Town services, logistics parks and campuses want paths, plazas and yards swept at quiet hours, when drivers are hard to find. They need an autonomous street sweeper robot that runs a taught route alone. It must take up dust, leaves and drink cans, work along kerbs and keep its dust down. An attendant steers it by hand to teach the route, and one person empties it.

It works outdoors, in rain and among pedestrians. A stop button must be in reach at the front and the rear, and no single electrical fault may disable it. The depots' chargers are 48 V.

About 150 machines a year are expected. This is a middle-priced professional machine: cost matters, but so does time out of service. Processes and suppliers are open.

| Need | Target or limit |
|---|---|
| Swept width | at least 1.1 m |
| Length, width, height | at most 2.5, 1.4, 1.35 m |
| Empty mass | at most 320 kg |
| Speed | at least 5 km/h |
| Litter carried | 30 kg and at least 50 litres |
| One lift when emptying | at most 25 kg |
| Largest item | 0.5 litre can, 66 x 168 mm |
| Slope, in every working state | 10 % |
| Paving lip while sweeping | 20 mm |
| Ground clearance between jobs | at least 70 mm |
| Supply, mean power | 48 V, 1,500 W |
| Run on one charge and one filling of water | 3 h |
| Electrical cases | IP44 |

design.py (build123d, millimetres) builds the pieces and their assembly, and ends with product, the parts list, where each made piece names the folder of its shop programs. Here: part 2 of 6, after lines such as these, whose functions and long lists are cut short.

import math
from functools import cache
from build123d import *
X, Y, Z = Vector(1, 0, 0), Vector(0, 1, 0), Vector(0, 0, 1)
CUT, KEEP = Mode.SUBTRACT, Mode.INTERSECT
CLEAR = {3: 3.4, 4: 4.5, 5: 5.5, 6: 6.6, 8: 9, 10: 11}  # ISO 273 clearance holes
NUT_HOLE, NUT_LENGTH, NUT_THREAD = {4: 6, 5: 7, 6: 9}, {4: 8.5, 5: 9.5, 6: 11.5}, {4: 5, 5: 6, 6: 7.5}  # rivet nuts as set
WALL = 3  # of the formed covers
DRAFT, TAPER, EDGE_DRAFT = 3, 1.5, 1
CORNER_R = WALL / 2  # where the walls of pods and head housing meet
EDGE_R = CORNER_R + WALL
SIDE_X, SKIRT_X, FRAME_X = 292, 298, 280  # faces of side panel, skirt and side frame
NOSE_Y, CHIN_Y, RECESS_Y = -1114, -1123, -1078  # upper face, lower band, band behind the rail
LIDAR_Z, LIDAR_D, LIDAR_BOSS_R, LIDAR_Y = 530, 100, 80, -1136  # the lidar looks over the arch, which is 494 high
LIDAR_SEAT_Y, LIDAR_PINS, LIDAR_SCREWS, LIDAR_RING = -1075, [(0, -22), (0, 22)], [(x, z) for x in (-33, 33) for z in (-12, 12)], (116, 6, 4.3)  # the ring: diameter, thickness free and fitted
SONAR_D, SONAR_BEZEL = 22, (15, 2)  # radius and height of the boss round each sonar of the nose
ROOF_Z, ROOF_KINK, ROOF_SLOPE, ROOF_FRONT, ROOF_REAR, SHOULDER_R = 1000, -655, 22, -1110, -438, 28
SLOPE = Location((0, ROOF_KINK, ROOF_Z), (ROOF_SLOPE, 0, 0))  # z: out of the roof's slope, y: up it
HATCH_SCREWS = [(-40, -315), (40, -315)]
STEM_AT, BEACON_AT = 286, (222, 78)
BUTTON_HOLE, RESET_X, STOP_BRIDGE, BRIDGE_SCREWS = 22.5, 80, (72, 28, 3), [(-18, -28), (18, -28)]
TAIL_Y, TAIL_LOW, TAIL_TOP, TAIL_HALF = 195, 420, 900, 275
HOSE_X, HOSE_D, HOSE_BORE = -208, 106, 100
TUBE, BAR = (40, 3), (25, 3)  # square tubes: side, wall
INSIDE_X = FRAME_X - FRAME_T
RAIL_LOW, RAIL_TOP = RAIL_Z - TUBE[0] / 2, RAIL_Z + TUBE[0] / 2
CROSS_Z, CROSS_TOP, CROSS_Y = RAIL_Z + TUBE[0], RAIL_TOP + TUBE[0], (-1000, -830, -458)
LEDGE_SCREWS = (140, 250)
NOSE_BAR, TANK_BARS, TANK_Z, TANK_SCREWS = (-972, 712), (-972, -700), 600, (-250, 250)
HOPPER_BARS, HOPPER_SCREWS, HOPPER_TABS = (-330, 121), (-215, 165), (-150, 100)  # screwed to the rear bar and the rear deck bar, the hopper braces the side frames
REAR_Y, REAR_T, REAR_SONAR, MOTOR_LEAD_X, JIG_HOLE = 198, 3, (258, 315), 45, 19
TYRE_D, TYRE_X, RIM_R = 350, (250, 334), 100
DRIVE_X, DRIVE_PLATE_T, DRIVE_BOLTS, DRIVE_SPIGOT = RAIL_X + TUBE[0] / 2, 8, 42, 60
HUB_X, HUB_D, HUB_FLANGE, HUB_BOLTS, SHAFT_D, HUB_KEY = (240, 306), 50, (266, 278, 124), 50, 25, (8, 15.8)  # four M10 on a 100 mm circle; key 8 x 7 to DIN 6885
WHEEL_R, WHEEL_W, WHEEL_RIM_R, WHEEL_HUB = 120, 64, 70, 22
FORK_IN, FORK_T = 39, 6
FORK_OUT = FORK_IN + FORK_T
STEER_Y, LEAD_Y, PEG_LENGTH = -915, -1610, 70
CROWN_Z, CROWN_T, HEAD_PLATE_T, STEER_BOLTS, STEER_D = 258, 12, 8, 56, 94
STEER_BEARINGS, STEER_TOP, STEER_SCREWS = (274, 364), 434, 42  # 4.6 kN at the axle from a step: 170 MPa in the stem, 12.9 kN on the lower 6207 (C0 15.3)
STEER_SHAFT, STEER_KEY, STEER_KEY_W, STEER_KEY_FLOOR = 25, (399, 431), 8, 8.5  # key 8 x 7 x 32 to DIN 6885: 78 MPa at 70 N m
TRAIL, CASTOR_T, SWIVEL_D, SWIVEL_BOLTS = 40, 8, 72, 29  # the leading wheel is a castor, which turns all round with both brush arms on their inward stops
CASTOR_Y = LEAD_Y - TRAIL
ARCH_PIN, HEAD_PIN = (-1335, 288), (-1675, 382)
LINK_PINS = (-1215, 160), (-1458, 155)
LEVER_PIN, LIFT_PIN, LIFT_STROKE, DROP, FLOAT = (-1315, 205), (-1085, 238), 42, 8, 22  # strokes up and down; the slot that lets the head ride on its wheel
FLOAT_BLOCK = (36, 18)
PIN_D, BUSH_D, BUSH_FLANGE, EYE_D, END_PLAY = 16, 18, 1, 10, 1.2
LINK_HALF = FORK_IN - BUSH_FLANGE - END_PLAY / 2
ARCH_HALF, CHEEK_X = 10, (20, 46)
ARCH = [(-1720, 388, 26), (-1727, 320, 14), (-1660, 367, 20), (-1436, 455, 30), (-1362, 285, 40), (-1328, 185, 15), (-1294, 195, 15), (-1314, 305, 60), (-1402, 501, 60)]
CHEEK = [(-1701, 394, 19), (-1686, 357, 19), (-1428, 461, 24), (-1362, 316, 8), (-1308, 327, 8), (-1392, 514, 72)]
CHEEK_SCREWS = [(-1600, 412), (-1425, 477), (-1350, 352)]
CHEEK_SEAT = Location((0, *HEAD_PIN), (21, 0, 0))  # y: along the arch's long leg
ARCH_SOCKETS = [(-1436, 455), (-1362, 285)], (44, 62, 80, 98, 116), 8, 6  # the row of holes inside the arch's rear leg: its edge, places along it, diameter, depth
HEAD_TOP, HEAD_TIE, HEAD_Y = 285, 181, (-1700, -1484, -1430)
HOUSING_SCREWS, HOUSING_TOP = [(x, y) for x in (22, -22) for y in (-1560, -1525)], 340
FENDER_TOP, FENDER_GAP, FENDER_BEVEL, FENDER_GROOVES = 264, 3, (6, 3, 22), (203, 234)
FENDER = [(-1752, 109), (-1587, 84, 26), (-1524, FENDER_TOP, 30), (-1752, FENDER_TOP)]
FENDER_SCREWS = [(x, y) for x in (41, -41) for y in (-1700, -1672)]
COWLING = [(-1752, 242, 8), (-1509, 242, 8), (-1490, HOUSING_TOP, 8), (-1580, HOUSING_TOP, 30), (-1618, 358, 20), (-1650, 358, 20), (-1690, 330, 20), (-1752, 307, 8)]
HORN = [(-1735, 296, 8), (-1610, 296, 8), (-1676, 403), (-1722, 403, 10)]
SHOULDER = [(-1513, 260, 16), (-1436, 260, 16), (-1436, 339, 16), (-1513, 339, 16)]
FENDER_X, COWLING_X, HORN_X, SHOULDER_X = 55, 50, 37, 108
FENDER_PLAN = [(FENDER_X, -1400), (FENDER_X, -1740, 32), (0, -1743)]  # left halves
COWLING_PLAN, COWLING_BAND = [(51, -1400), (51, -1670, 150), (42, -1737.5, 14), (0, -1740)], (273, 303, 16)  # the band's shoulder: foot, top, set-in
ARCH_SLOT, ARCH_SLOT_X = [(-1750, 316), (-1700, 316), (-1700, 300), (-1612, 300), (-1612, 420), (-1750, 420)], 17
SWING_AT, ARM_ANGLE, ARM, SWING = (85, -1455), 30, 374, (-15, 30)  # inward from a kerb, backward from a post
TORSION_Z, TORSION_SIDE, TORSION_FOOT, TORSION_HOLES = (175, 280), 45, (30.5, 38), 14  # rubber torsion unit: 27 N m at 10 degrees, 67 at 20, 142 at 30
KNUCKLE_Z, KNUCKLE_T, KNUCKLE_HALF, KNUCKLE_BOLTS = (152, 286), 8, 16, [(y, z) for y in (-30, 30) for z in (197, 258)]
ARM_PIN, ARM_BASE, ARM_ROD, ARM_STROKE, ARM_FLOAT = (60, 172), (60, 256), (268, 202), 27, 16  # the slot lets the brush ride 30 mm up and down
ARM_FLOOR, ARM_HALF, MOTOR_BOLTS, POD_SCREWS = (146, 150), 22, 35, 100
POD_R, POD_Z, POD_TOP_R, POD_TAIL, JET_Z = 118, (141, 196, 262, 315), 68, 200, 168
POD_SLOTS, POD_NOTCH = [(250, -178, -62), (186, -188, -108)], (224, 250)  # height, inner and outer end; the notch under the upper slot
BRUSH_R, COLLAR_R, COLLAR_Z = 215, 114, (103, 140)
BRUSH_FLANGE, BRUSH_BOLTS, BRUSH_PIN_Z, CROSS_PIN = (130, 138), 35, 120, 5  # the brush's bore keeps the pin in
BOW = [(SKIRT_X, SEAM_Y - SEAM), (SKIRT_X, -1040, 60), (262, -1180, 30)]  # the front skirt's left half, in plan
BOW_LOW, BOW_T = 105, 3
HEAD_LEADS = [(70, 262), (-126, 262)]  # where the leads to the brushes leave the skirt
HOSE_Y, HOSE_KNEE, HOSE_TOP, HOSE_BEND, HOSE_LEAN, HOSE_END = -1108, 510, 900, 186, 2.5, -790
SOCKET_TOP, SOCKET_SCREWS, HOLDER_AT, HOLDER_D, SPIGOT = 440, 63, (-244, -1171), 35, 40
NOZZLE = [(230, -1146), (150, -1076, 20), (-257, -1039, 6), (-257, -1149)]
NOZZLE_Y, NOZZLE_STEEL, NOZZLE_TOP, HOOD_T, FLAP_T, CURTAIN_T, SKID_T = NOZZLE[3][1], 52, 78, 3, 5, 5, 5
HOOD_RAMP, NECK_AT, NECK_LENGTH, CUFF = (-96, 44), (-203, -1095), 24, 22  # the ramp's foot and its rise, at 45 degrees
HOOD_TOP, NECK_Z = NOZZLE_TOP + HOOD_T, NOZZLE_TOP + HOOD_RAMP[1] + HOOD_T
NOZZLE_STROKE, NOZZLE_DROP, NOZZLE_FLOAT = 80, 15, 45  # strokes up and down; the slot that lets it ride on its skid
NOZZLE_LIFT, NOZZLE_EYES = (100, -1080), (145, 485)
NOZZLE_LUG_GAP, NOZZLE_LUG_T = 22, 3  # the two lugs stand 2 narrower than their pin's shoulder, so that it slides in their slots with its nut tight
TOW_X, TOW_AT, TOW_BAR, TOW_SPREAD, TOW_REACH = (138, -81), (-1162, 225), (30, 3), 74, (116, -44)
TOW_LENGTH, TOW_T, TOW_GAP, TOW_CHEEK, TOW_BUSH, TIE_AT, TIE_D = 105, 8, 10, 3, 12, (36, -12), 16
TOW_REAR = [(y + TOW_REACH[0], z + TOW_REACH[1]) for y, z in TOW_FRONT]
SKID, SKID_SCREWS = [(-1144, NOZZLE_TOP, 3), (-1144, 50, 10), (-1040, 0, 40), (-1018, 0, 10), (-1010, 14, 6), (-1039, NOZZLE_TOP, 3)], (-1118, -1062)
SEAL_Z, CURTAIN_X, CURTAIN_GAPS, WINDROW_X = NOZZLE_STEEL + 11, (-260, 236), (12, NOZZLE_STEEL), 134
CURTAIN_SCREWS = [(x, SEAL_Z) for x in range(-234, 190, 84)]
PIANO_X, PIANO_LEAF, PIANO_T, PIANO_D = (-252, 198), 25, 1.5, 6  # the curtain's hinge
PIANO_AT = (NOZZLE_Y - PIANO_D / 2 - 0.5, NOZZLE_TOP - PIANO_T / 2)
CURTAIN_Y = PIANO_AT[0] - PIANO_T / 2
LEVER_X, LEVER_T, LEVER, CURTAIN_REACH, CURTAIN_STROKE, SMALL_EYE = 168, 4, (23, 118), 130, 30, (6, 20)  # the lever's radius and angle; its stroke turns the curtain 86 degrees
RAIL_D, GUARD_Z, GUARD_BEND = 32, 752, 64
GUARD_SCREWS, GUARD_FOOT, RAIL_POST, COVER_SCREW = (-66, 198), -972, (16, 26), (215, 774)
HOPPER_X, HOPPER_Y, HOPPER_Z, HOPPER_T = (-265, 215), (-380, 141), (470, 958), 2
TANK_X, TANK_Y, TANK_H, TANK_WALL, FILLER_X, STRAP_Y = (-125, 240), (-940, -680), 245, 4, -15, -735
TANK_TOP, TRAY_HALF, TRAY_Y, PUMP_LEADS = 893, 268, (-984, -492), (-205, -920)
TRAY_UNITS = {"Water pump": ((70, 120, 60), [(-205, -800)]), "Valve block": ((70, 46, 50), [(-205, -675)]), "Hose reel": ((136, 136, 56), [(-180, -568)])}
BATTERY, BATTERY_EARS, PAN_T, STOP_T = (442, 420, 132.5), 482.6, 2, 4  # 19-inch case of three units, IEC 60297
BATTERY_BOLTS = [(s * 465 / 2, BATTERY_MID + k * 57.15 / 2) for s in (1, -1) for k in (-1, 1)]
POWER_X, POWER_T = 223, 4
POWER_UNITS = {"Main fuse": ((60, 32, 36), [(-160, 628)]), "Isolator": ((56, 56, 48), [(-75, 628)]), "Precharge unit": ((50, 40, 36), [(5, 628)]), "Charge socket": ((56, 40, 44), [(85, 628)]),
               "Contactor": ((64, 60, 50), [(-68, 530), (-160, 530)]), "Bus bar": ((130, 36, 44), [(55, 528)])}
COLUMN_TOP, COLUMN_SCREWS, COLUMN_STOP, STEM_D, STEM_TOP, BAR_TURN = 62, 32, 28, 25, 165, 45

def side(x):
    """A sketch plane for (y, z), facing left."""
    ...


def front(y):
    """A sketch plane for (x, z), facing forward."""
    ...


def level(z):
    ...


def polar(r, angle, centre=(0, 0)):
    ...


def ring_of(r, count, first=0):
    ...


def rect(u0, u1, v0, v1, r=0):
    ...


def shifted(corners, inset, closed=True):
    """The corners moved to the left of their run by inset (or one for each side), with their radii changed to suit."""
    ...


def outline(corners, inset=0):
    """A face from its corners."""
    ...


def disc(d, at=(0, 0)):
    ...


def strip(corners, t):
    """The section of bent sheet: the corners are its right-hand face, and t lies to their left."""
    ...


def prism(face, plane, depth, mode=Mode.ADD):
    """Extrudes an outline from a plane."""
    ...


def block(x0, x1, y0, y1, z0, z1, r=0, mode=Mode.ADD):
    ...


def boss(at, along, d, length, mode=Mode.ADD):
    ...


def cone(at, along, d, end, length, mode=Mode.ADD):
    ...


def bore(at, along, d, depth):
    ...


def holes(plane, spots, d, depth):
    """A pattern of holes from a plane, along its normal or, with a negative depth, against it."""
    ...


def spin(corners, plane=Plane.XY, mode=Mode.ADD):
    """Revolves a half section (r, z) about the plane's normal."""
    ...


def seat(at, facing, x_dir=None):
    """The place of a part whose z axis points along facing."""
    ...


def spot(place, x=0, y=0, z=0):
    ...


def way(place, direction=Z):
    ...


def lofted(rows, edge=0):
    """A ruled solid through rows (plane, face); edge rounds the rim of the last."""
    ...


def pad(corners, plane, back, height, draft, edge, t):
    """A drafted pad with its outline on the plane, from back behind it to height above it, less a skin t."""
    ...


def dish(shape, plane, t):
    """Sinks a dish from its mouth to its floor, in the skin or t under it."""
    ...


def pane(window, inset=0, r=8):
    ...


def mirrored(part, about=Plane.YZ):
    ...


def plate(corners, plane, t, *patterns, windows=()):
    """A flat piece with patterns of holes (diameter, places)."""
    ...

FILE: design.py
def make_nose_bracket():
    y, rear = RECESS_Y + WALL, NOSE_BAR[0] - BAR[0] / 2
    with BuildPart() as p:
        prism(strip([(-105, rear), (-105, y, 6), (228, y, 6), (228, rear)], 3), level(580), 202)
        holes(front(y + 4), [(x, GUARD_Z) for x in GUARD_SCREWS], CLEAR[8], 5)
        holes(front(y + 4), [COVER_SCREW], CLEAR[4], 5)
        prism(rect(-78, 78, 610, 715, 15), front(y + 4), 5, CUT)
    return p.part


def make_lidar_bracket():
    half, rear, low = 68, TANK_BARS[0] + 9, LIDAR_Z - 32
    with BuildPart() as p:
        prism(strip([(-half, rear), (-half, LIDAR_SEAT_Y, 6), (half, LIDAR_SEAT_Y, 6), (half, rear)], 3), level(low), TANK_Z - BAR[0] - low)
        for d, places in ((CLEAR[4], LIDAR_SCREWS), (4, LIDAR_PINS), (16, [(0, 0)])):
            holes(front(LIDAR_SEAT_Y), [(x, LIDAR_Z + z) for x, z in places], d, -3)
    return p.part


def make_roof_bracket():
    y = NOSE_BAR[0]
    top = lambda v: ROOF_Z - (ROOF_KINK - v) * math.tan(math.radians(ROOF_SLOPE)) - WALL / math.cos(math.radians(ROOF_SLOPE))
    with BuildPart() as p:
        prism(strip([(-930, top(-930)), (y, top(y), 6), (y, NOSE_BAR[1] + BAR[0] / 2)], 3), side(-55), 110)
        holes(Plane(SLOPE), HATCH_SCREWS, NUT_HOLE[5], -8)
    return p.part


def tapped_post(d, length, thread, depth=None):
    """A round post with a thread through it, or a blind one in its top."""
    with BuildPart() as p:
        boss((0, 0, 0), Z, d, length)
        chamfer(p.edges(), 0.4)
        bore((0, 0, length), -Z, thread, depth or length)
    return p.part


def make_nose_post():
    return tapped_post(14, RECESS_Y - NOSE_Y - 10, 5)


def make_side_post():
    return tapped_post(16, 7.7, 5)


def unit_holes(size, places):
    return [(u + s * (size[0] / 2 + 6), v) for u, v in places for s in (-1, 1)]


STRAP_SCREWS = [(TANK_X[0] - 17, STRAP_Y), (TANK_X[1] + 17, STRAP_Y)]


TRAY_SCREWS_AT = [(x, y) for y in TANK_BARS for x in TANK_SCREWS]


def make_tank_tray():  # roofs the electronics: rain and spilt water run off its front and sides
    with BuildPart() as p:
        prism(strip([(TRAY_Y[0], TANK_Z), (TRAY_Y[1], TANK_Z, 6), (TRAY_Y[1], TANK_Z + 25)], 3), side(-TRAY_HALF), 2 * TRAY_HALF)
        holes(level(TANK_Z), STRAP_SCREWS + TRAY_SCREWS_AT, NUT_HOLE[5], 3)
        holes(level(TANK_Z), [h for size, places in TRAY_UNITS.values() for h in unit_holes(size, places)], NUT_HOLE[4], 3)
        holes(level(TANK_Z), [PUMP_LEADS], 30, 3)
    return p.part


def make_tank_cheek():
    return plate([(-900, 0), (-820, 0), (-820, 38, 8), (-900, 38, 8)], side(-1.5), 3)


def make_tank_stop():
    return plate([(-85, 0), (200, 0), (200, 25, 8), (-85, 25, 8)], front(1.5), 3)


def make_power_plate():
    tapped = [h for size, places in POWER_UNITS.values() for h in unit_holes(size, places)]
    return plate([(HOPPER_BARS[0] - 10, HOPPER_Z[0]), (138, HOPPER_Z[0]), (138, 660, 10), (-205, 660, 10)], side(POWER_X - POWER_T), POWER_T, (4, tapped))


def make_rear_plate():  # one on each side of the battery
    return plate(rect(BATTERY[0] / 2 + 3, INSIDE_X, RAIL_TOP, TAIL_LOW - 6), front(REAR_T / 2), REAR_T, (SONAR_D, [REAR_SONAR]), (NUT_HOLE[6], BATTERY_BOLTS[:2]))


def make_stop_bridge():  # a blow of 200 N on the button bends it 0.2 mm
    width, depth, t = STOP_BRIDGE
    with BuildPart() as p:
        prism(strip([(width / 2, -depth), (width / 2, 0, 2 * t), (-width / 2, 0, 2 * t), (-width / 2, -depth)], t), side(t - INSIDE_X), 2 * (INSIDE_X - t))
        holes(Plane.XY, [(0, 0), (RESET_X, 0)], BUTTON_HOLE, -t)
    return p.part


def make_bridge_end():
    width, depth, t = STOP_BRIDGE
    return plate(rect(-width / 2, width / 2, -WALL - depth - 8, -WALL, 2 * t), side(-t / 2), t, (CLEAR[5], BRIDGE_SCREWS))


def make_column_plate():
    return plate(rect(-50, 50, STEM_AT - 86, STEM_AT + 86, 8), level(-WALL), 5, (14, [(0, STEM_AT)]), (5, [(u, STEM_AT + v) for u, v in ring_of(COLUMN_SCREWS, 4, 45)]),
                 (4, [(0, STEM_AT + v) for v in (-26, 26)]), (12, [(-36, STEM_AT - 50)]))


# ---------------------------------------------------------------- wheels and steering
def keyed_shaft(sections, key=None, inside=20):
    """The output of a bought drive: (diameter, end) along z, with its key (width, top, from, to)."""
    with BuildPart() as p:
        start = -inside
        for d, end in sections:
            boss((0, 0, start), Z, d, end - start)
            start = end
        if key:
            block(0, key[1], -key[0] / 2, key[0] / 2, *key[2:])
    return p.part


def drive_case(sections, spigot, shaft, tapped, inside=20):
    """The case of a bought drive, behind its face at z = 0: (diameter, length) of gearing, motor, brake and encoder."""
    with BuildPart() as p:
        start = 0
        for d, length in sections:
            boss((0, 0, start), -Z, d, length)
            start -= length
        chamfer(p.edges().sort_by(Axis.Z)[0], 3)
        boss((0, 0, 0), Z, *spigot)
        bore((0, 0, -inside - 0.2), Z, shaft + 0.1, inside + 30)
        holes(Plane.XY, tapped[1], tapped[0], -2.5 * tapped[0])
    return p.part


def make_wheel_gearmotor():
    return drive_case([(104, 70), (92, 88), (84, 35)], (DRIVE_SPIGOT, 4), 35, (8, ring_of(DRIVE_BOLTS, 4, 45)))


def make_wheel_gearmotor_shaft():
    return keyed_shaft([(35, HUB_X[0] - DRIVE_X), (SHAFT_D - 0.02, HUB_X[1] - DRIVE_X - 2), (16, HUB_X[1] - DRIVE_X + 25)], (7.96, 15.4, 28, 76))


def make_wheel_hub():
    length, (a, b, d) = HUB_X[1] - HUB_X[0], (HUB_FLANGE[0] - HUB_X[0], HUB_FLANGE[1] - HUB_X[0], HUB_FLANGE[2])
    r, hole = HUB_D / 2, SHAFT_D / 2
    with BuildPart() as p:
        spin([(hole + 0.5, 0), (r - 1, 0), (r, 1), (r, a, 0.8), (d / 2 - 1, a), (d / 2, a + 1), (d / 2, b - 1), (d / 2 - 1, b), (r, b, 0.8), (r, length - 1), (r - 1, length),
              (hole + 0.5, length), (hole, length - 0.5), (hole, 0.5)])
        block(0, HUB_KEY[1], -HUB_KEY[0] / 2, HUB_KEY[0] / 2, 0, length, mode=CUT)
        holes(level(a), ring_of(HUB_BOLTS, 4, 45), 10, b - a)
    return p.part


def make_hub_cap():
    with BuildPart() as p:
        spin([(13.7, 0), (23, 0), (23, 27, 4), (12, 27, 1), (11, 24.5), (0, 24.5), (0, 22.5), (13.7, 22.5)])
    return p.part


def make_rear_tyre():
    (a, b), r = TYRE_X, TYRE_D / 2
    with BuildPart() as p:
        spin([(RIM_R + 4, a + 4), (140, a, 80), (r, a + 3, 24), (r, b - 3, 24), (140, b, 80), (RIM_R + 4, b - 4)])
    return p.part


def make_rear_rim():
    (a, b), face = TYRE_X, HUB_FLANGE[1]
    with BuildPart() as p:
        spin([(RIM_R, a + 4), (RIM_R + 4, a + 4), (RIM_R + 4, b - 4), (RIM_R, b - 4)])
        spin([(HUB_D / 2 + 1, face), (68, face, 12), (RIM_R + 1, face + 18), (RIM_R + 1, face + 23), (67, face + 4, 8), (HUB_D / 2 + 0.1, face + 4), (HUB_D / 2 + 0.1, face + 1)])
        holes(level(face), ring_of(HUB_BOLTS, 4, 45), CLEAR[10], 4)
    return p.part


RIM_BEAD = [(WHEEL_RIM_R, 7), (WHEEL_RIM_R + 3, 4), (WHEEL_RIM_R + 3, -4), (WHEEL_RIM_R, -7)]  # keeps the tyre on


def make_small_tyre():
    half = WHEEL_W / 2
    with BuildPart() as p:
        spin([(WHEEL_RIM_R - 1.5, -half + 2), (95, -half, 40), (WHEEL_R, -half + 1, 12), (WHEEL_R, half - 1, 12), (95, half, 40), (WHEEL_RIM_R - 1.5, half - 2),
              *((r - 1.5, z) for r, z in RIM_BEAD)])
        add([Rot(0, 0, 20 * k + 10 * (s > 0)) * Pos(WHEEL_R, 0, s * 22) * Solid.make_box(12, 6, 30, Plane((-6, -3, -15))) for k in range(18) for s in (-1, 1)], mode=CUT)
    return p.part


def make_small_rim():
    half = WHEEL_W / 2 - 2
    face = [(WHEEL_RIM_R, half - 1), (WHEEL_RIM_R - 1, half), (63, half), (59, WHEEL_HUB), (24, WHEEL_HUB), (23.49, WHEEL_HUB - 0.5), (23.49, WHEEL_HUB - 14), (20, WHEEL_HUB - 14)]  # seats for 6204 bearings
    with BuildPart() as p:
        spin([*face, *((r, -z) for r, z in face[::-1]), *RIM_BEAD[::-1]])
    return p.part


def tapped_pin(d, length, thread):
    with BuildPart() as p:
        boss((0, 0, -length / 2), Z, d, length)
        chamfer(p.edges(), 0.6)
        for s in (-1, 1):
            bore((0, 0, s * length / 2), -s * Z, thread, 2 * thread)
    return p.part


def sleeve(d, hole, length, edge=0.4):
    with BuildPart() as p:
        boss((0, 0, 0), Z, d, length)
        bore((0, 0, 0), Z, hole, length)
        if edge:
            chamfer(p.edges().filter_by(GeomType.CIRCLE), edge)
    return p.part


def make_wheel_axle():
    return tapped_pin(19.99, 2 * FORK_IN, 10)


def make_axle_spacer():
    return sleeve(27, 20.2, FORK_IN - WHEEL_HUB - 0.2)


def make_fork_leg():
    return plate([(-25, WHEEL_R - 26, 22), (25, WHEEL_R - 26, 22), (44, CROWN_Z), (-44, CROWN_Z)], side(0), FORK_T, (CLEAR[10], [(0, WHEEL_R)]))


def make_fork_crown():
    return plate(rect(-FORK_OUT - 5, FORK_OUT + 5, -44, 44, 4), level(CROWN_Z), CROWN_T, (35.3, [(0, 0)]))


STEM_THREAD = (STEER_BEARINGS[1] + 16, STEER_BEARINGS[1] + 19, STEER_BEARINGS[1] + 32)  # relief groove, first and last turn


def make_steering_stem():
    low, (relief, first, last), r = STEER_BEARINGS[0], STEM_THREAD, STEER_SHAFT / 2 - 0.01
    with BuildPart() as p:
        spin([(0, CROWN_Z), (17, CROWN_Z), (17.5, CROWN_Z + 0.5), (17.5, CROWN_Z + CROWN_T), (22, CROWN_Z + CROWN_T), (22, low), (17.495, low, 1), (17.495, relief), (16.2, relief), (16.2, first), (17.5, first),
              (17.5, last - 1), (16.5, last), (r, last, 0.8), (r, STEER_TOP - 1.5), (r - 0.8, STEER_TOP - 0.7), (0, STEER_TOP - 0.7)])
        prism(rect(-STEER_KEY_W / 2, STEER_KEY_W / 2, *STEER_KEY, STEER_KEY_W / 2 - 0.001), side(STEER_KEY_FLOOR), 5, CUT)
    return p.part


def make_stem_nut():
    with BuildPart() as p:
        spin([(18.5, 0), (22.5, 0), (26, 2), (26, 12), (17.5, 12), (17.5, 2), (18.5, 2)])
        for angle in (0, 90, 180, 270):
            add(Rot(0, 0, angle) * Solid.make_box(4, 5, 12, Plane((24, -2.5, 0))), mode=CUT)
    return p.part


def make_bearing_spacer():
    return sleeve(44, 35.2, STEER_BEARINGS[1] - STEER_BEARINGS[0] - BEARINGS[6207][3])


def make_steering_key():
    half = STEER_KEY_W / 2 - 0.01
    return plate(rect(-half, half, STEER_KEY[0] + 0.1, STEER_KEY[1] - 0.1, half - 0.01), side(STEER_KEY_FLOOR), 7)


def make_steering_housing():
    (low, high), flange, r, width = STEER_BEARINGS, CROSS_TOP + HEAD_PLATE_T, STEER_D / 2, BEARINGS[6207][3]
    with BuildPart() as p:
        spin([(36.5, low), (r - 0.7, low), (r, low + 0.7), (r, flange), (65, flange), (66, flange + 1), (66, flange + 9), (65, flange + 10), (r, flange + 10, 0.8), (r, STEER_TOP - 1), (r - 1, STEER_TOP),
              (37.5, STEER_TOP), (37, STEER_TOP - 0.5), (37, high + width + 2), (35.99, high + width), (35.99, high), (32, high), (32, low + width), (35.99, low + width), (35.99, low + 0.5)])  # seats for 6207 bearings
        holes(level(flange), ring_of(STEER_BOLTS, 4, 45), CLEAR[8], 10)
        holes(level(STEER_TOP), ring_of(STEER_SCREWS, 4, 45), 5, -14)
    return p.part


def make_steering_gearmotor():
    with BuildPart() as p:
        boss((0, 0, STEER_TOP), Z, STEER_D + 2, 8)
        boss((0, 0, STEER_TOP - 3), Z, 73.9, 70)
        boss((0, 0, STEER_TOP + 67), Z, 56, 58)
        bore((0, 0, STEER_TOP - 3), Z, 45.1, 25.2)
        holes(level(STEER_TOP), ring_of(STEER_SCREWS, 4, 45), CLEAR[5], 8)
    return p.part


def make_steering_gearmotor_output():
    low = STEER_KEY[0] - 1
    with BuildPart() as p:
        boss((0, 0, low), Z, 45, STEER_TOP + 22 - low)
        bore((0, 0, low), Z, STEER_SHAFT + 0.02, STEER_TOP - 0.7 - low)
        block(0, STEER_KEY_FLOOR + 7.3, -STEER_KEY_W / 2 - 0.01, STEER_KEY_W / 2 + 0.01, low, STEER_TOP - 0.7, mode=CUT)
    return p.part


SWIVEL_Z = (CROWN_Z + CASTOR_T, CROWN_Z + CASTOR_T + 9.3, HEAD_TOP)  # underside, parting, top


def make_castor_crown():
    return plate([(-FORK_OUT - 3, -1709, 10), (FORK_OUT + 3, -1709, 10), (FORK_OUT + 3, LEAD_Y + 44, 4), (-FORK_OUT - 3, LEAD_Y + 44, 4)], level(CROWN_Z), CASTOR_T,
                 (CLEAR[6], [(u, CASTOR_Y + v) for u, v in ring_of(SWIVEL_BOLTS, 4)]), (5, FENDER_SCREWS))


def make_swivel_ring():
    low, parting, top = SWIVEL_Z
    with BuildPart() as p:
        spin([(20.05, parting + 0.1), (SWIVEL_D / 2, parting + 0.1), (SWIVEL_D / 2, top), (22.05, top), (22.05, top - 4), (20.05, top - 4)])
        holes(level(top), ring_of(SWIVEL_BOLTS, 4), 6, -9)
    return p.part


def make_swivel_hub():
    low, parting, top = SWIVEL_Z
    with BuildPart() as p:
        spin([(0, low), (SWIVEL_D / 2, low), (SWIVEL_D / 2, parting), (20, parting), (20, top - 3.9), (22, top - 3.9), (22, top - 1), (0, top - 1)])
        holes(level(low), ring_of(SWIVEL_BOLTS, 4), 6, 9)
    return p.part


def make_axle_peg():  # takes a lashing strap
    with BuildPart() as p:
        spin([(CLEAR[10] / 2, 0), (19.5, 0), (20, 0.5), (20, 42), (26, 44), (26, PEG_LENGTH, 4), (CLEAR[10] / 2, PEG_LENGTH)])
    return p.part


# ---------------------------------------------------------------- arch, lower link and head
def make_arch_link():
    (a, b), places, d, depth = ARCH_SOCKETS
    along = (Vector(0, *b) - Vector(0, *a)).normalized()
    with BuildPart() as p:
        add(plate(ARCH, side(-ARCH_HALF), 2 * ARCH_HALF, (BUSH_D, [ARCH_PIN, HEAD_PIN]), (EYE_D + 0.2, [LEVER_PIN]), (CLEAR[5], CHEEK_SCREWS)))
        for k in places:
            bore(Vector(0, *a) + along * k, X.cross(along), d, depth)
    return p.part


def arch_cheek(pilot):
    local = lambda corners: [(q.Y, q.Z, *c[2:]) for c in corners for q in [spot(CHEEK_SEAT.inverse(), 0, *c[:2])]]
    form = lambda t: pad(local(CHEEK), side(CHEEK_X[0]), 0, CHEEK_X[1] - CHEEK_X[0], TAPER, 5, t)
    with BuildPart() as p:
        add(form(0))
        add(form(2.5), mode=CUT)
        for y, z in local(CHEEK_SCREWS):
            boss((ARCH_HALF, y, z), X, 11 if pilot else 15, CHEEK_X[1] - ARCH_HALF - 1)
            if not pilot:
                bore((ARCH_HALF + 3, y, z), X, 10, CHEEK_X[1] - ARCH_HALF - 3)
            bore((ARCH_HALF, y, z), X, *((3.9, 33.5) if pilot else (CLEAR[5], 3)))
    return p.part


def make_left_arch_cheek():
    return arch_cheek(True)


def make_right_arch_cheek():
    return mirrored(arch_cheek(False))


def make_arch_spacer():
    return sleeve(24, PIN_D + 0.2, LINK_HALF - ARCH_HALF)


def make_float_block():
    return plate(pane((0, 0, *FLOAT_BLOCK), r=2), Plane.XY, FORK_T, (EYE_D + 0.2, [(0, 0)]))


def make_float_washer():
    return sleeve(28, EYE_D + 0.2, 4.7)


def flanged_bush(d, outer, flange, length, t=BUSH_FLANGE):
    with BuildPart() as p:
        spin([(d / 2 + 0.03, t), (d / 2 + 0.03, -length), (outer / 2 - 0.3, -length), (outer / 2 + 0.025, -length + 0.5), (outer / 2 + 0.025, 0), (flange / 2, 0), (flange / 2, t)])
    return p.part


def span(a, b):
    """Length and angle from a to b."""
    return math.dist(a, b), math.degrees(math.atan2(b[1] - a[1], b[0] - a[0]))


def make_link_plate():
    length = span(*LINK_PINS)[0]
    return plate(rect(-19, length + 19, -19, 19, 18.9), Plane.XY, 6, (26.3, [(0, 0), (length, 0)]))


def make_link_tube():
    return sleeve(26, BUSH_D, 2 * LINK_HALF)


def make_head_cheek():
    front_end, leg, rear = HEAD_Y
    under = FENDER_TOP + FENDER_GAP + 1
    corners = [(front_end + 12, under, 4), (-1520, under, 10), (leg, 205, 20), (leg, 131, 24), (rear, 131, 24), (rear, HEAD_TOP + FORK_T), (rear - 14, HEAD_TOP + FORK_T, 2), (rear - 14, 322, 8), (-1620, 322, 20), (front_end + 12, 300, 6)]
    return plate(corners, side(0), FORK_T, (PIN_D + 0.2, [LINK_PINS[1]]))


def make_head_top_plate():
    half = [(FORK_IN, HEAD_Y[2]), (FORK_IN, HEAD_Y[0] + 12), (FORK_IN - 12, HEAD_Y[0], 4)]
    return plate([*half, *[(-c[0], *c[1:]) for c in half[::-1]]], level(HEAD_TOP), FORK_T, (CLEAR[6], [(u, CASTOR_Y + v) for u, v in ring_of(SWIVEL_BOLTS, 4)]))


def make_head_bottom_plate():
    return plate(rect(-FORK_IN, FORK_IN, *HEAD_Y[1:]), level(HEAD_TIE), FORK_T)


def make_swing_lug():  # the knuckle's plate comes to lie on its two straight edges at the ends of the swing
    (face, half), inward = TORSION_FOOT, SWING[0] - ARM_ANGLE
    edge = lambda angle, v: polar(v, angle + 90, polar(face, angle))
    outward, root = SWING[1] - ARM_ANGLE, FORK_OUT - SWING_AT[0]
    corners = [(root, HEAD_Y[2] - SWING_AT[1]), (root, HEAD_Y[1] - SWING_AT[1]), (*edge(inward, 2 - half), 3), edge(inward, -10), (*polar(face - 0.5, (inward + outward) / 2), 20), edge(outward, 10),
               (*edge(outward, half - 2), 3), (10, half - 2, 10)]
    return plate(corners, level(-FORK_T / 2), FORK_T, (CLEAR[8], ring_of(TORSION_HOLES, 4, -ARM_ANGLE)))


def make_head_lug():
    y, z = HEAD_PIN
    return plate([(HEAD_Y[0] + 10, HEAD_TOP + FORK_T), (-1620, HEAD_TOP + FORK_T), (y + 13, z + 16, 15), (y - 17, z + 16, 15)], side(0), 3, (PIN_D + 0.2, [HEAD_PIN]))


def make_housing_post():
    return tapped_post(12, HOUSING_TOP - WALL - HEAD_TOP - FORK_T - 1.5, 5, 14)


def both_halves(half_plan):
    return [*half_plan, *[(-c[0], *c[1:]) for c in half_plan[-2::-1]]]


def prow(solid, half_plan, inset):
    """The solid, narrowed to a plan of which the left half is given."""
    return solid & Solid.extrude(outline(both_halves(half_plan), inset), Z * 500)


def opening(corners, x):
    """What the mould's core takes out of a half shell, from the parting to x."""
    return pad(corners, side(x), x, 0, EDGE_DRAFT, 0, 0)


def drafted_rim(part):
    """The edges where the drafted walls of a half shell meet its side."""
    lean = math.sin(math.radians(DRAFT))
    edges = [e for f in part.faces() for n in [f.normal_at()] if abs(n.X - lean) < 0.002 and abs(n.Z) > 0.02 for e in f.edges()]
    return [e for e in edges if edges.count(e) == 1 and e.center().X > 0.01]


@cache
def housing_form(t):
    half = lambda corners, x, edge=0: pad(corners, side(0), 0, x, DRAFT, edge, t)
    (foot, top, set_in), hem = COWLING_BAND, HEAD_TOP + FORK_T + 1
    band = lofted([(level(z), outline(both_halves(FENDER_PLAN), inset + t)) for z, inset in ((200, 0), (foot, 0), (top, set_in))])
    with BuildPart() as shoulder:
        add(half(SHOULDER, SHOULDER_X, 12))
        prism([(0, 200), (120, 200), polar(120, DRAFT, (0, hem)), (0, hem)], front(-1400), 200, CUT)
    with BuildPart() as p:
        add(prow(half(COWLING, COWLING_X), COWLING_PLAN, t))
        add(band & half(COWLING, FENDER_X + 10))
        fillet(drafted_rim(p.part), EDGE_R - t)
        add(half(HORN, HORN_X, EDGE_R))
        fillet([e for e in p.edges(Select.NEW) if e.center().X > 0.01], CORNER_R + t)
        add(shoulder.part)
        fillet([e for e in p.edges(Select.NEW) if e.center().X > COWLING_X - EDGE_R - 0.5 and e.center().Z > hem + 8], CORNER_R + t)
    return p.part


@cache
def make_left_head_housing():
    (y, z), seam = HEAD_PIN, FENDER_TOP + FENDER_GAP
    with BuildPart() as p:
        add(housing_form(0))
        add(housing_form(WALL), mode=CUT)
        add(opening([(-1770, 230), (-1516, 230), (-1528, seam, 26), (-1770, seam)], FENDER_X + 1), mode=CUT)
        add(opening(rect(-1560, -1480, 230, HOUSING_TOP - 7), COWLING_X - WALL), mode=CUT)
        add(opening(ARCH_SLOT, ARCH_SLOT_X), mode=CUT)
        add(opening([(y - 23, z - 23, 22), (-1590, z - 23), (-1590, 440), (y - 6, 440), (y - 6, z + 22, 4), (y - 23, z + 14, 14)], FENDER_X), mode=CUT)
        holes(level(HOUSING_TOP), HOUSING_SCREWS[:2], CLEAR[5], -6)
    return p.part


def make_right_head_housing():
    return mirrored(make_left_head_housing())

@cache
def fender_form(t):
    (y0, z0), (y1, z1), (inset, chin, height) = FENDER[0], FENDER[1][:2], FENDER_BEVEL
    hem, nose = Plane((0, y1, z1), x_dir=X, z_dir=(0, y0 - y1, z0 - z1)), Plane((0, FENDER_PLAN[2][1] + t, z0), x_dir=Y, z_dir=X).rotated((0, 0, DRAFT))
    with BuildPart() as p:
        add(prow(pad([(-1760, 102), (-1505, 62), (-1505, FENDER_TOP + 8), (-1760, FENDER_TOP + 8)], side(0), 0, FENDER_X + 10, DRAFT, 0, 0), FENDER_PLAN, t))
        prism([(FENDER_X - t - 2 * inset, -height), (70, -height), (70, height), (FENDER_X - t, height)], hem.offset(-100), 300, CUT)
        prism([(2 * chin, -height), (0, height), (-20, height), (-20, -height)], nose.offset(-10), 80, CUT)
        cone((FENDER_X - t - inset, LEAD_Y + 2, WHEEL_R + 2), X, 56 - 2 * t, 44 - 2 * t, inset + 2.5)
        for z in FENDER_GROOVES:
            dish((rect(-1708, -1574, z - 9, z + 9, 8), rect(-1704, -1578, z - 5, z + 5, 4), 2.5), side(FENDER_X + 0.1), t)
    return p.part


def fender_ledge():
    (x, first), (_, last) = FENDER_SCREWS[:2]
    return pad(rect(first - 9, last + 9, CROWN_Z - WALL, CROWN_Z, 1), side(x + 7), 15, FENDER_X - 1 - x - 7, -EDGE_DRAFT / 2, 0, 0)


@cache
def make_left_fender():  # turns with the leading wheel, under the seam of the head housing
    with BuildPart() as p:
        add(fender_form(0))
        add(pad(FENDER, side(FENDER_X), FENDER_X, 5, -EDGE_DRAFT, 0, 0), mode=KEEP)
        add(fender_form(WALL), mode=CUT)
        add(fender_ledge())
        holes(level(CROWN_Z + 1), FENDER_SCREWS[:2], CLEAR[5], -6)
    return p.part


def make_right_fender():
    return mirrored(make_left_fender())


def actuator_case(eye_width, d, length, motor=None):
    """A bought screw actuator along +x from its base eye, whose pin lies along y."""
    with BuildPart() as p:
        boss((0, -eye_width / 2, 0), Y, 20, eye_width)
        prism(rect(0, 26, -9, 9), front(9), 18)
        boss((24, 0, 0), X, d, length - 24)
        if motor:
            prism(rect(24, 56, -d / 2, motor + d / 2 - 2, 6), front(d / 2 + 1), d + 2)
            boss((50, 0, motor), X, d - 6, length * 0.5)
        bore((0, -eye_width / 2, 0), Y, EYE_D + 0.06, eye_width)
        bore((30, 0, 0), X, 20.1, length)
    return p.part


def actuator_rod(reach, start, eye_width, slot=0):
    with BuildPart() as p:
        boss((start, 0, 0), X, 20, reach - start - (38 if slot else 0))
        if slot:
            prism(rect(reach - 41, reach + 11, -11, 11, 4), front(eye_width / 2), eye_width)
            prism(rect(reach - 35, reach + 12, -12, 12), front(slot / 2), slot, CUT)
        else:
            boss((reach, -eye_width / 2, 0), Y, 22, eye_width)
        bore((reach, -eye_width / 2, 0), Y, EYE_D + 0.06, eye_width)
    return p.part


def make_lift_actuator():
    return actuator_case(2 * FORK_IN - END_PLAY, 42, 182, 42)


def make_lift_actuator_rod():
    return actuator_rod(span(LIFT_PIN, LEVER_PIN)[0], 31 + DROP, 30, 2 * ARCH_HALF + 1)


# ---------------------------------------------------------------- brush units
def make_torsion_housing():
    (low, high), half, (face, foot) = TORSION_Z, TORSION_SIDE / 2, TORSION_FOOT
    with BuildPart() as p:
        prism([(-half, -half, 6), (half, -half), (half, -foot), (face, -foot), (face, foot), (half, foot), (half, half), (-half, half, 6)], level(low + 2.5), high - low - 5)
        bore((0, 0, low), Z, 39.1, high - low)
        bore((0, 0, low + 40), Z, 41.1, 25)
        holes(side(half), KNUCKLE_BOLTS, CLEAR[8], face - half)
    return p.part


def make_torsion_core():
    low, high = TORSION_Z
    with BuildPart() as p:
        boss((0, 0, low), Z, 39, high - low)
        boss((0, 0, low + 40.1), Z, 41, 24.8)
        for z, depth in ((low, 20), (high, -20)):
            holes(level(z), ring_of(TORSION_HOLES, 4), 8, depth)
    return p.part


def make_knuckle_plate():
    face, half = TORSION_FOOT
    return plate(rect(-half, half, *KNUCKLE_Z, 4), side(face), KNUCKLE_T, (8, KNUCKLE_BOLTS))


def make_knuckle_cheek():
    (low, high), root = KNUCKLE_Z, TORSION_FOOT[0] + KNUCKLE_T
    corners = [(root, low), (ARM_PIN[0] + 20, low, 16), (ARM_PIN[0] + 20, ARM_PIN[1] + 14, 16), (ARM_BASE[0] + 14, 210, 20), (ARM_BASE[0] + 14, ARM_BASE[1] + 12, 12), (root, high - 4)]
    return plate(corners, front(4), 4, (26.3, [ARM_PIN]), (EYE_D + 0.2, [ARM_BASE]))


KNUCKLE_TUBE = ARM_HALF - BUSH_FLANGE - END_PLAY / 2


def make_knuckle_tube():
    return sleeve(26, BUSH_D, 2 * KNUCKLE_TUBE)


def make_arm_side():
    (u, v), r = ARM_PIN, EYE_D / 2
    corners = [(u - 18, v - 18, 16), (90, ARM_FLOOR[1]), (318, ARM_FLOOR[1]), (318, 172, 10), (294, 218, 18), (116, 252, 12), (84, v + 24, 10), (u - 18, v + 18, 16)]
    slot = Pos(*ARM_ROD) * Rot(0, 0, span(ARM_BASE, ARM_ROD)[1]) * outline(rect(-r, ARM_FLOAT + r, -r - 0.1, r + 0.1, r + 0.09))
    return plate(corners, front(3), 3, (PIN_D + 0.2, [ARM_PIN]), windows=[slot])


def make_arm_floor():
    with BuildPart() as p:
        prism(rect(90, ARM, -ARM_HALF - 8, ARM_HALF + 8, 4), level(ARM_FLOOR[0]), 4)
        boss((ARM, 0, ARM_FLOOR[0]), Z, 2 * POD_SCREWS + 20, 4)
        holes(level(ARM_FLOOR[0]), [(ARM, 0)], 40.4, 4)
        holes(level(ARM_FLOOR[0]), [(ARM + u, v) for u, v in ring_of(MOTOR_BOLTS, 4, 45)], CLEAR[6], 4)
        holes(level(ARM_FLOOR[0]), [(ARM + u, v) for u, v in ring_of(POD_SCREWS, 3)], 7, 4)
    return p.part


def make_brush_actuator():
    return actuator_case(2 * KNUCKLE_HALF - END_PLAY, 34, 160, 24)


def make_brush_actuator_rod():
    return actuator_rod(span(ARM_BASE, ARM_ROD)[0], 31 + ARM_STROKE, 2 * ARM_HALF - END_PLAY)


def make_brush_gearmotor():
    return drive_case([(88, 55), (80, 80), (70, 15)], (40, 3.5), 25, (6, ring_of(MOTOR_BOLTS, 4, 45)))


def make_brush_gearmotor_shaft():
    with BuildPart() as p:
        add(keyed_shaft([(25, ARM_FLOOR[1] - BRUSH_FLANGE[1]), (19.97, ARM_FLOOR[1] - 100)]))
        bore((-11, 0, ARM_FLOOR[1] - BRUSH_PIN_Z), X, CROSS_PIN, 22)
    return p.part


def make_brush_hub():
    low, high = BRUSH_FLANGE
    with BuildPart() as p:
        spin([(10.5, 100), (19, 100), (20, 101), (20, low), (44.5, low), (45, low + 0.5), (45, high - 0.5), (44.5, high), (10.5, high), (10, high - 0.5), (10, 100.5)])
        bore((-21, 0, BRUSH_PIN_Z), X, CROSS_PIN, 42)
        holes(level(low), ring_of(BRUSH_BOLTS, 3, 30), 6, high - low)
    return p.part


def make_brush_collar():
    (low, high), web = COLLAR_Z, BRUSH_FLANGE[0]
    with BuildPart() as p:
        spin([(20.4, web - 4), (COLLAR_R - 4.5, web - 4, 2), (COLLAR_R - 4, low), (COLLAR_R - 1, low, 1), (COLLAR_R, high), (COLLAR_R - 3.3, high), (COLLAR_R - 3.8, web, 2), (20.6, web)])
        holes(level(web), ring_of(BRUSH_BOLTS, 3, 30), CLEAR[6], -4)
    return p.part


def make_disc_brush():
    web = BRUSH_FLANGE[0] - 4
    with BuildPart() as p:
        spin([(22, web), (105, web), (109, web - 4), (109, COLLAR_Z[0] - 0.5), (COLLAR_R - 2, COLLAR_Z[0] - 0.5), (BRUSH_R, 0), (BRUSH_R - 30, 0), (88, web - 12), (22, web - 12)])
        holes(level(web), ring_of(BRUSH_BOLTS, 3, 30), CLEAR[6], -12)
    return p.part


JET_ANGLES = [ARM_ANGLE - 90 + a for a in (-45, 45)]


@cache
def pod_form(t):
    low, ring, neck, top = POD_Z
    with BuildPart() as p:
        bell = shifted([(POD_R, low), (POD_R - 1.5, ring, EDGE_R), (POD_TOP_R + 3, ring + 22, 70), (POD_TOP_R - 2, top - 8, EDGE_R), (POD_TOP_R - 10, top, EDGE_R), (0, top)], t, closed=False)
        spin([(0, low), (bell[0][0], low), *bell[1:]])
        tail = lambda half, root, length, r: outline([(root, -half, 10), (root, half, 10), (-length, half - 14, r), (-length, 14 - half, r)], t)
        add(lofted([(level(low), tail(82, 14, POD_TAIL + 8, 30)), (level(top - 0.5 - t), tail(62, 4, POD_TAIL - 22, 26))], 7 - t))
        fillet([e for e in p.edges(Select.NEW) if low + 1 < e.center().Z < neck], CORNER_R + t)
    return p.part


JET_BAND, JET_R = (JET_ANGLES[0] - 12, JET_ANGLES[1] + 12), POD_R - 2.4


@cache
def make_left_pod():
    low = POD_Z[0]
    with BuildPart() as p:
        add(pod_form(0))
        add(pod_form(WALL), mode=CUT)
        section = [(JET_R + 0.3, JET_Z - 11), (POD_R + 1, JET_Z - 17), (POD_R + 1, JET_Z + 18), (JET_R - 0.3, JET_Z + 11)]
        band = revolve(Rot(0, 0, JET_BAND[0]) * (Plane.XZ * outline(section)), Axis.Z, JET_BAND[1] - JET_BAND[0], mode=Mode.PRIVATE)
        for angle, s in zip(JET_ANGLES, (-1, 1)):  # its round ends
            end = Rot(0, 0, angle) * side(100).location * Pos(0, JET_Z)
            band -= end * Solid.extrude(outline(rect(0, s * 40, -25, 25)) - disc(37), Z * 30)
        add(band, mode=CUT)
        prism([(-100, low - 5), (-POD_TAIL - 30, low - 5), (-POD_TAIL - 30, low + 24), (-100, low)], front(100), 200, CUT)
        prism([(-41, low - 5), (41, low - 5), (38, 286, 14), (-38, 286, 14)], side(-POD_TAIL - 20), 70, CUT)
        for z, *ends in POD_SLOTS:
            block(*ends, -100, 100, z - 3, z + 3, mode=CUT)
        block(POD_SLOTS[0][1], POD_SLOTS[0][1] + 18, -100, 100, *POD_NOTCH, mode=CUT)
        for x, y in ring_of(POD_SCREWS, 3):
            add(Solid.make_cone(5.4, 5.9, 68, Plane((x, y, ARM_FLOOR[1]))) & pod_form(1))
            fillet(p.edges(Select.NEW), CORNER_R)
            add(Solid.make_cone(2.55, 2.3, 68, Plane((x, y, ARM_FLOOR[1]))) & pod_form(WALL), mode=CUT)
        for angle in JET_ANGLES:
            bore((*polar(POD_R - 9, angle), JET_Z), (*polar(1, angle), 0), 8.1, 12)
    return p.part


def make_right_pod():
    return mirrored(make_left_pod(), Plane.XZ)


def make_spray_jet():
    with BuildPart() as p:
        boss((0, 0, -9), Z, 8, 9)
        prism(rect(-8, 8, -9, 9, 4), Plane.XY, 9)
        boss((-2, 0, 5), (-1, 0, 0.9), 8, 24)
        boss((-6, 0, 5), Y, 3.5, 24)  # lever of its tap
    return p.part


# ---------------------------------------------------------------- front skirt, nozzle, hose and rail
BOW_PLAN = [*BOW, *[(-c[0], *c[1:]) for c in BOW[::-1]]]
BOW_SCREWS = [(s * (FORK_OUT + TOW_LENGTH / 2), TOW_AT[1]) for s in (1, -1)]


def make_front_skirt():
    with BuildPart() as p:
        prism(strip(BOW_PLAN[::-1], BOW_T), level(BOW_LOW), CROSS_TOP - BOW_LOW)
        prism(rect(-FORK_OUT - 2, FORK_OUT + 2, 134, 340, 6), front(-1170), 20, CUT)
        holes(front(-1170), HEAD_LEADS, 30, 20)
        holes(front(-1170), BOW_SCREWS, CLEAR[6], 20)
        corner, ahead = Vector(*BOW[2][:2]), (Vector(*BOW[1][:2]) - Vector(*BOW[2][:2])).normalized()
        for s in (-1, 1):
            facet = Plane((s * corner.X, corner.Y, 0), x_dir=(s * ahead.X, ahead.Y, 0), z_dir=(ahead.Y, -s * ahead.X, 0)).offset(-10)
            prism([(32, 90), (32, 178, 50), (130, 178), (130, 90)], facet, 20, CUT)
            prism(rect(-1060, -940, 90, 178), side(s * 280), s * 30, CUT)
    return p.part


def make_skirt_post():
    return tapped_post(16, SKIRT_X - BOW_T - FRAME_X, 6)


def skirt_ledge(*patterns):
    inner = LEDGE_SCREWS[0] - 16
    corners = [(FORK_OUT + 2, BOW[2][1]), *BOW[::-1], (FRAME_X + 2, BOW[0][1]), (FRAME_X + 2, -1026, 3), (INSIDE_X - 3, -1026, 3), (INSIDE_X - 3, -984, 4), (inner, -984, 4), (inner, -1106, 4), (FORK_OUT + 2, -1106)]
    return plate(corners, level(CROSS_TOP), BOW_T, (CLEAR[6], [(x, CROSS_Y[0]) for x in LEDGE_SCREWS]), *patterns)


SOCKET_HOLES = [polar(SOCKET_SCREWS, a, (HOSE_X, HOSE_Y)) for a in (90, 170, 310)]


def make_left_ledge():
    return skirt_ledge()


def make_right_ledge():
    return mirrored(skirt_ledge((HOSE_BORE - 3, [(-HOSE_X, HOSE_Y)]), (CLEAR[4], [(-x, y) for x, y in SOCKET_HOLES])))


RAMP = [(NOZZLE[3][0], NECK_Z - HOOD_T), (HOOD_RAMP[0] - HOOD_RAMP[1], NECK_Z - HOOD_T, 4), (HOOD_RAMP[0], NOZZLE_TOP, 4 + HOOD_T), (CURTAIN_X[1], NOZZLE_TOP)]  # the hood's underside


def make_nozzle_hood():
    (right, rear), left, shelf = NOZZLE[2][:2], CURTAIN_X[1], NOZZLE_LIFT[1] + 20
    with BuildPart() as p:
        prism(strip(RAMP, HOOD_T), front(rear), rear - NOZZLE_Y)
        prism([(left, NOZZLE_Y), (left, NOZZLE_Y + 8, 4), (LEVER_X + 12, shelf, 10), (-20, shelf, 20), (right, rear, 3), (right, NOZZLE_Y)], level(0), 200, KEEP)
        holes(level(NECK_Z), [NECK_AT], HOSE_BORE - 3, -HOOD_T)
    return p.part


def make_nozzle_brow():  # shuts the hood's high end in front, over the hinge
    return plate([(RAMP[0][0] + 2, NOZZLE_TOP), (HOOD_RAMP[0] - 4, NOZZLE_TOP), (HOOD_RAMP[0] - 4, NOZZLE_TOP + 4), RAMP[1], (RAMP[0][0] + 2, RAMP[0][1])], front(NOZZLE_Y + 2), 2)


FLAP_SEATS = [seat(a + (b - a) * share + Z * SEAL_Z, (b - a).cross(Z), Z) for k, share in ((0, 0.4), (1, 0.07), (1, 0.36), (1, 0.65), (1, 0.94))
              for a, b in [[Vector(*c[:2]) for c in NOZZLE[k:k + 2]]]]
SKID_SEATS = [seat((NOZZLE[3][0], y, SEAL_Z), -X, Z) for y in SKID_SCREWS]


def nozzle_side(corners, out, t, low, top=NOZZLE_TOP - 2):
    """A layer round the nozzle's back and ends, with its outer face so far outside the wall's."""
    with BuildPart() as p:
        prism(strip(shifted(corners, -out, closed=False), t), level(low), top - low)
        for at in FLAP_SEATS + SKID_SEATS:
            bore(spot(at, z=8), -way(at), CLEAR[5], 12)
    return p.part


def make_nozzle_wall():
    with BuildPart() as p:
        add(nozzle_side(NOZZLE, 0, 2, NOZZLE_STEEL, NECK_Z))
        prism([*RAMP, (RAMP[-1][0], 0), (RAMP[0][0], 0)], front(-1000), 200, KEEP)
    return p.part


def make_nozzle_flap():  # wipes the road
    return nozzle_side(NOZZLE, FLAP_T, FLAP_T, 0.5)


def make_flap_band():
    (a, b), (c, d) = NOZZLE[1][:2], NOZZLE[2][:2]
    return nozzle_side([*NOZZLE[:2], (c + 8, d + 8 * (d - b) / (c - a))], FLAP_T + 1.5, 1.5, NOZZLE_STEEL)


def make_nozzle_skid():
    return plate(SKID, side(NOZZLE[3][0] - FLAP_T), -SKID_T, (CLEAR[5], [(y, SEAL_Z) for y in SKID_SCREWS]))


def hose_tube(length):
    return sleeve(HOSE_BORE, HOSE_BORE - 3, length, 0)


def make_nozzle_neck():  # one on the hood and one under the ledge
    return hose_tube(NECK_LENGTH)


def make_hose_cuff():  # stretched over its neck
    return sleeve(HOSE_D, HOSE_BORE - 0.6, CUFF, 0)


CUFF_ENDS = [(NECK_AT, NECK_Z + NECK_LENGTH + 1), ((HOSE_X, HOSE_Y), CROSS_TOP - NECK_LENGTH - 1)]


def make_nozzle_hose():  # 140 long between its cuffs: 155 with the nozzle down, 60 with it up. Its folds are left out
    with BuildPart() as p:
        for d, mode in ((HOSE_D, Mode.ADD), (HOSE_BORE, CUT)):
            add(lofted([(level(z), disc(d, at)) for at, z in CUFF_ENDS]), mode=mode)
    return p.part


def rod(d, length):
    with BuildPart() as p:
        boss((0, 0, 0), Z, d, length)
    return p.part


TOW_SPAN = math.hypot(*TOW_REACH)


def tow_link(belly, *patterns):
    """A link along x, with reamed seats for its bushes; belly is the run of its lower edge."""
    r = TOW_BUSH / 2 + 4
    return plate([(-r, -r, r - 0.1), *belly, (TOW_SPAN + r, -r, r - 0.1), (TOW_SPAN + r, r, r - 0.1), (-r, r, r - 0.1)], level(-TOW_T / 2), TOW_T, (TOW_BUSH, [(0, 0), (TOW_SPAN, 0)]), *patterns)


def make_tow_link():
    return tow_link([])


def make_tow_arm():
    (u, v), r = TIE_AT, TOW_BUSH / 2 + 4
    return tow_link([(u - 22, -r, 6), (u - 9, v - 15, 12), (u + 9, v - 15, 12), (u + 36, -r, 20)], (TIE_D + 0.3, [TIE_AT]))


def make_tow_tie():  # holds the nozzle level: it twists 0.2 degrees
    return rod(TIE_D, TOW_X[0] - TOW_X[1] + TOW_T - 1)


def make_tow_lug():
    (y, low), (_, high), foot = *TOW_REAR, NOZZLE_LIFT[1] + 18
    corners = [(foot - 56, HOOD_TOP), (foot, HOOD_TOP), (y + 12, low - 14, 20), (y + 12, high + 12, 11), (y - 12, high + 12, 11), (y - 30, low + 6, 30)]
    return plate(corners, side(-TOW_CHEEK / 2), TOW_CHEEK, (EYE_D + 0.2, TOW_REAR))


def make_nozzle_lug():
    y, z, r = NOZZLE_LIFT[1], NOZZLE_EYES[0], EYE_D / 2
    return plate([(y - 18, HOOD_TOP), (y + 18, HOOD_TOP), (y + 13, z + 14, 12), (y - 13, z + 14, 12)], side(0), NOZZLE_LUG_T, windows=[rect(y - r - 0.1, y + r + 0.1, z - NOZZLE_FLOAT - r, z + r, r + 0.09)])


def piano_leaf(first):
    """A leaf of a continuous hinge along x, reaching out along y, with every other knuckle."""
    (a, b), r, pitch = PIANO_X, PIANO_D / 2, 50
    with BuildPart() as p:
        block(a, b, r + 0.5, PIANO_LEAF, -PIANO_T / 2, PIANO_T / 2)
        for x in range(a + first * pitch, b, 2 * pitch):
            boss((x + 0.15, 0, 0), X, PIANO_D, pitch - 0.3)
            block(x + 0.15, x + pitch - 0.15, 0, r + 1, -PIANO_T / 2, PIANO_T / 2)
        if first:
            bore((a, 0, 0), X, r + 0.1, b - a)
            holes(level(-PIANO_T), [(x, PIANO_AT[1] - z) for x, z in CURTAIN_SCREWS], CLEAR[5], 2 * PIANO_T)
        else:
            boss((a + 1, 0, 0), X, r, b - a - 2)
    return p.part


def make_hood_hinge():
    return piano_leaf(0)


def make_curtain_hinge():
    return piano_leaf(1)


CURTAIN_TOP = PIANO_AT[1] - PIANO_D / 2 - 1


def make_nozzle_curtain():  # its fingers give way to stones and paving lips
    (low, high), (right, left) = CURTAIN_GAPS, CURTAIN_X
    corners = [(right, low, 3), (WINDROW_X - 6, low, 3), (WINDROW_X, high, 3), (left, high, 3), (left, CURTAIN_TOP, 3), (right, CURTAIN_TOP, 3)]
    slits = [rect(x - 0.75, x + 0.75, 0, NOZZLE_STEEL - 2, 0.7) for x in range(right + 30, WINDROW_X - 20, 30)]
    return plate(corners, front(CURTAIN_Y), CURTAIN_T, (CLEAR[5], CURTAIN_SCREWS), windows=slits)


def make_curtain_strip():
    return plate(rect(PIANO_X[0], CURTAIN_X[1], NOZZLE_STEEL, CURTAIN_TOP, 3), front(CURTAIN_Y - CURTAIN_T), 3, (CLEAR[5], CURTAIN_SCREWS))


CURTAIN_PIN = polar(*LEVER, PIANO_AT)
CURTAIN_BASE = (CURTAIN_PIN[0] + CURTAIN_REACH, CURTAIN_PIN[1])


def make_curtain_lever():
    (y, z), face = CURTAIN_PIN, CURTAIN_Y - CURTAIN_T - 3
    corners = [(face - 6, NOZZLE_STEEL + 2, 3), (face, NOZZLE_STEEL + 2), (face, CURTAIN_TOP + 4, 10), (y + 7.5, z - 4, 6), (y + 6, z + 7.5, 6), (y - 8, z + 7.5, 6), (y - 9, CURTAIN_TOP, 20)]
    return plate(corners, side(0), LEVER_T, (5, [CURTAIN_PIN]))


def make_actuator_lug():
    (y, z), foot = CURTAIN_BASE, NOZZLE_LIFT[1] + 18
    return plate([(foot - 30, HOOD_TOP), (foot, HOOD_TOP), (y + 8, z - 9, 7), (y + 8, z + 8, 7), (foot - 10, z + 8, 10)], side(0), LEVER_T, (5, [CURTAIN_BASE]))


def small_eye(at):
    d, shoulder = SMALL_EYE
    boss((at, 0.3 - shoulder / 2, 0), Y, 2 * d, shoulder - 0.6)
    bore((at, -shoulder / 2, 0), Y, d + 0.06, shoulder)


def make_curtain_actuator():
    with BuildPart() as p:
        prism(rect(-8, 8, -8, 8, 3), side(0), 88)
        prism(rect(-8, 8, -8, 26, 6), side(9), 50)
        small_eye(0)
        bore((18, 0, 0), X, 9.1, 80)
    return p.part
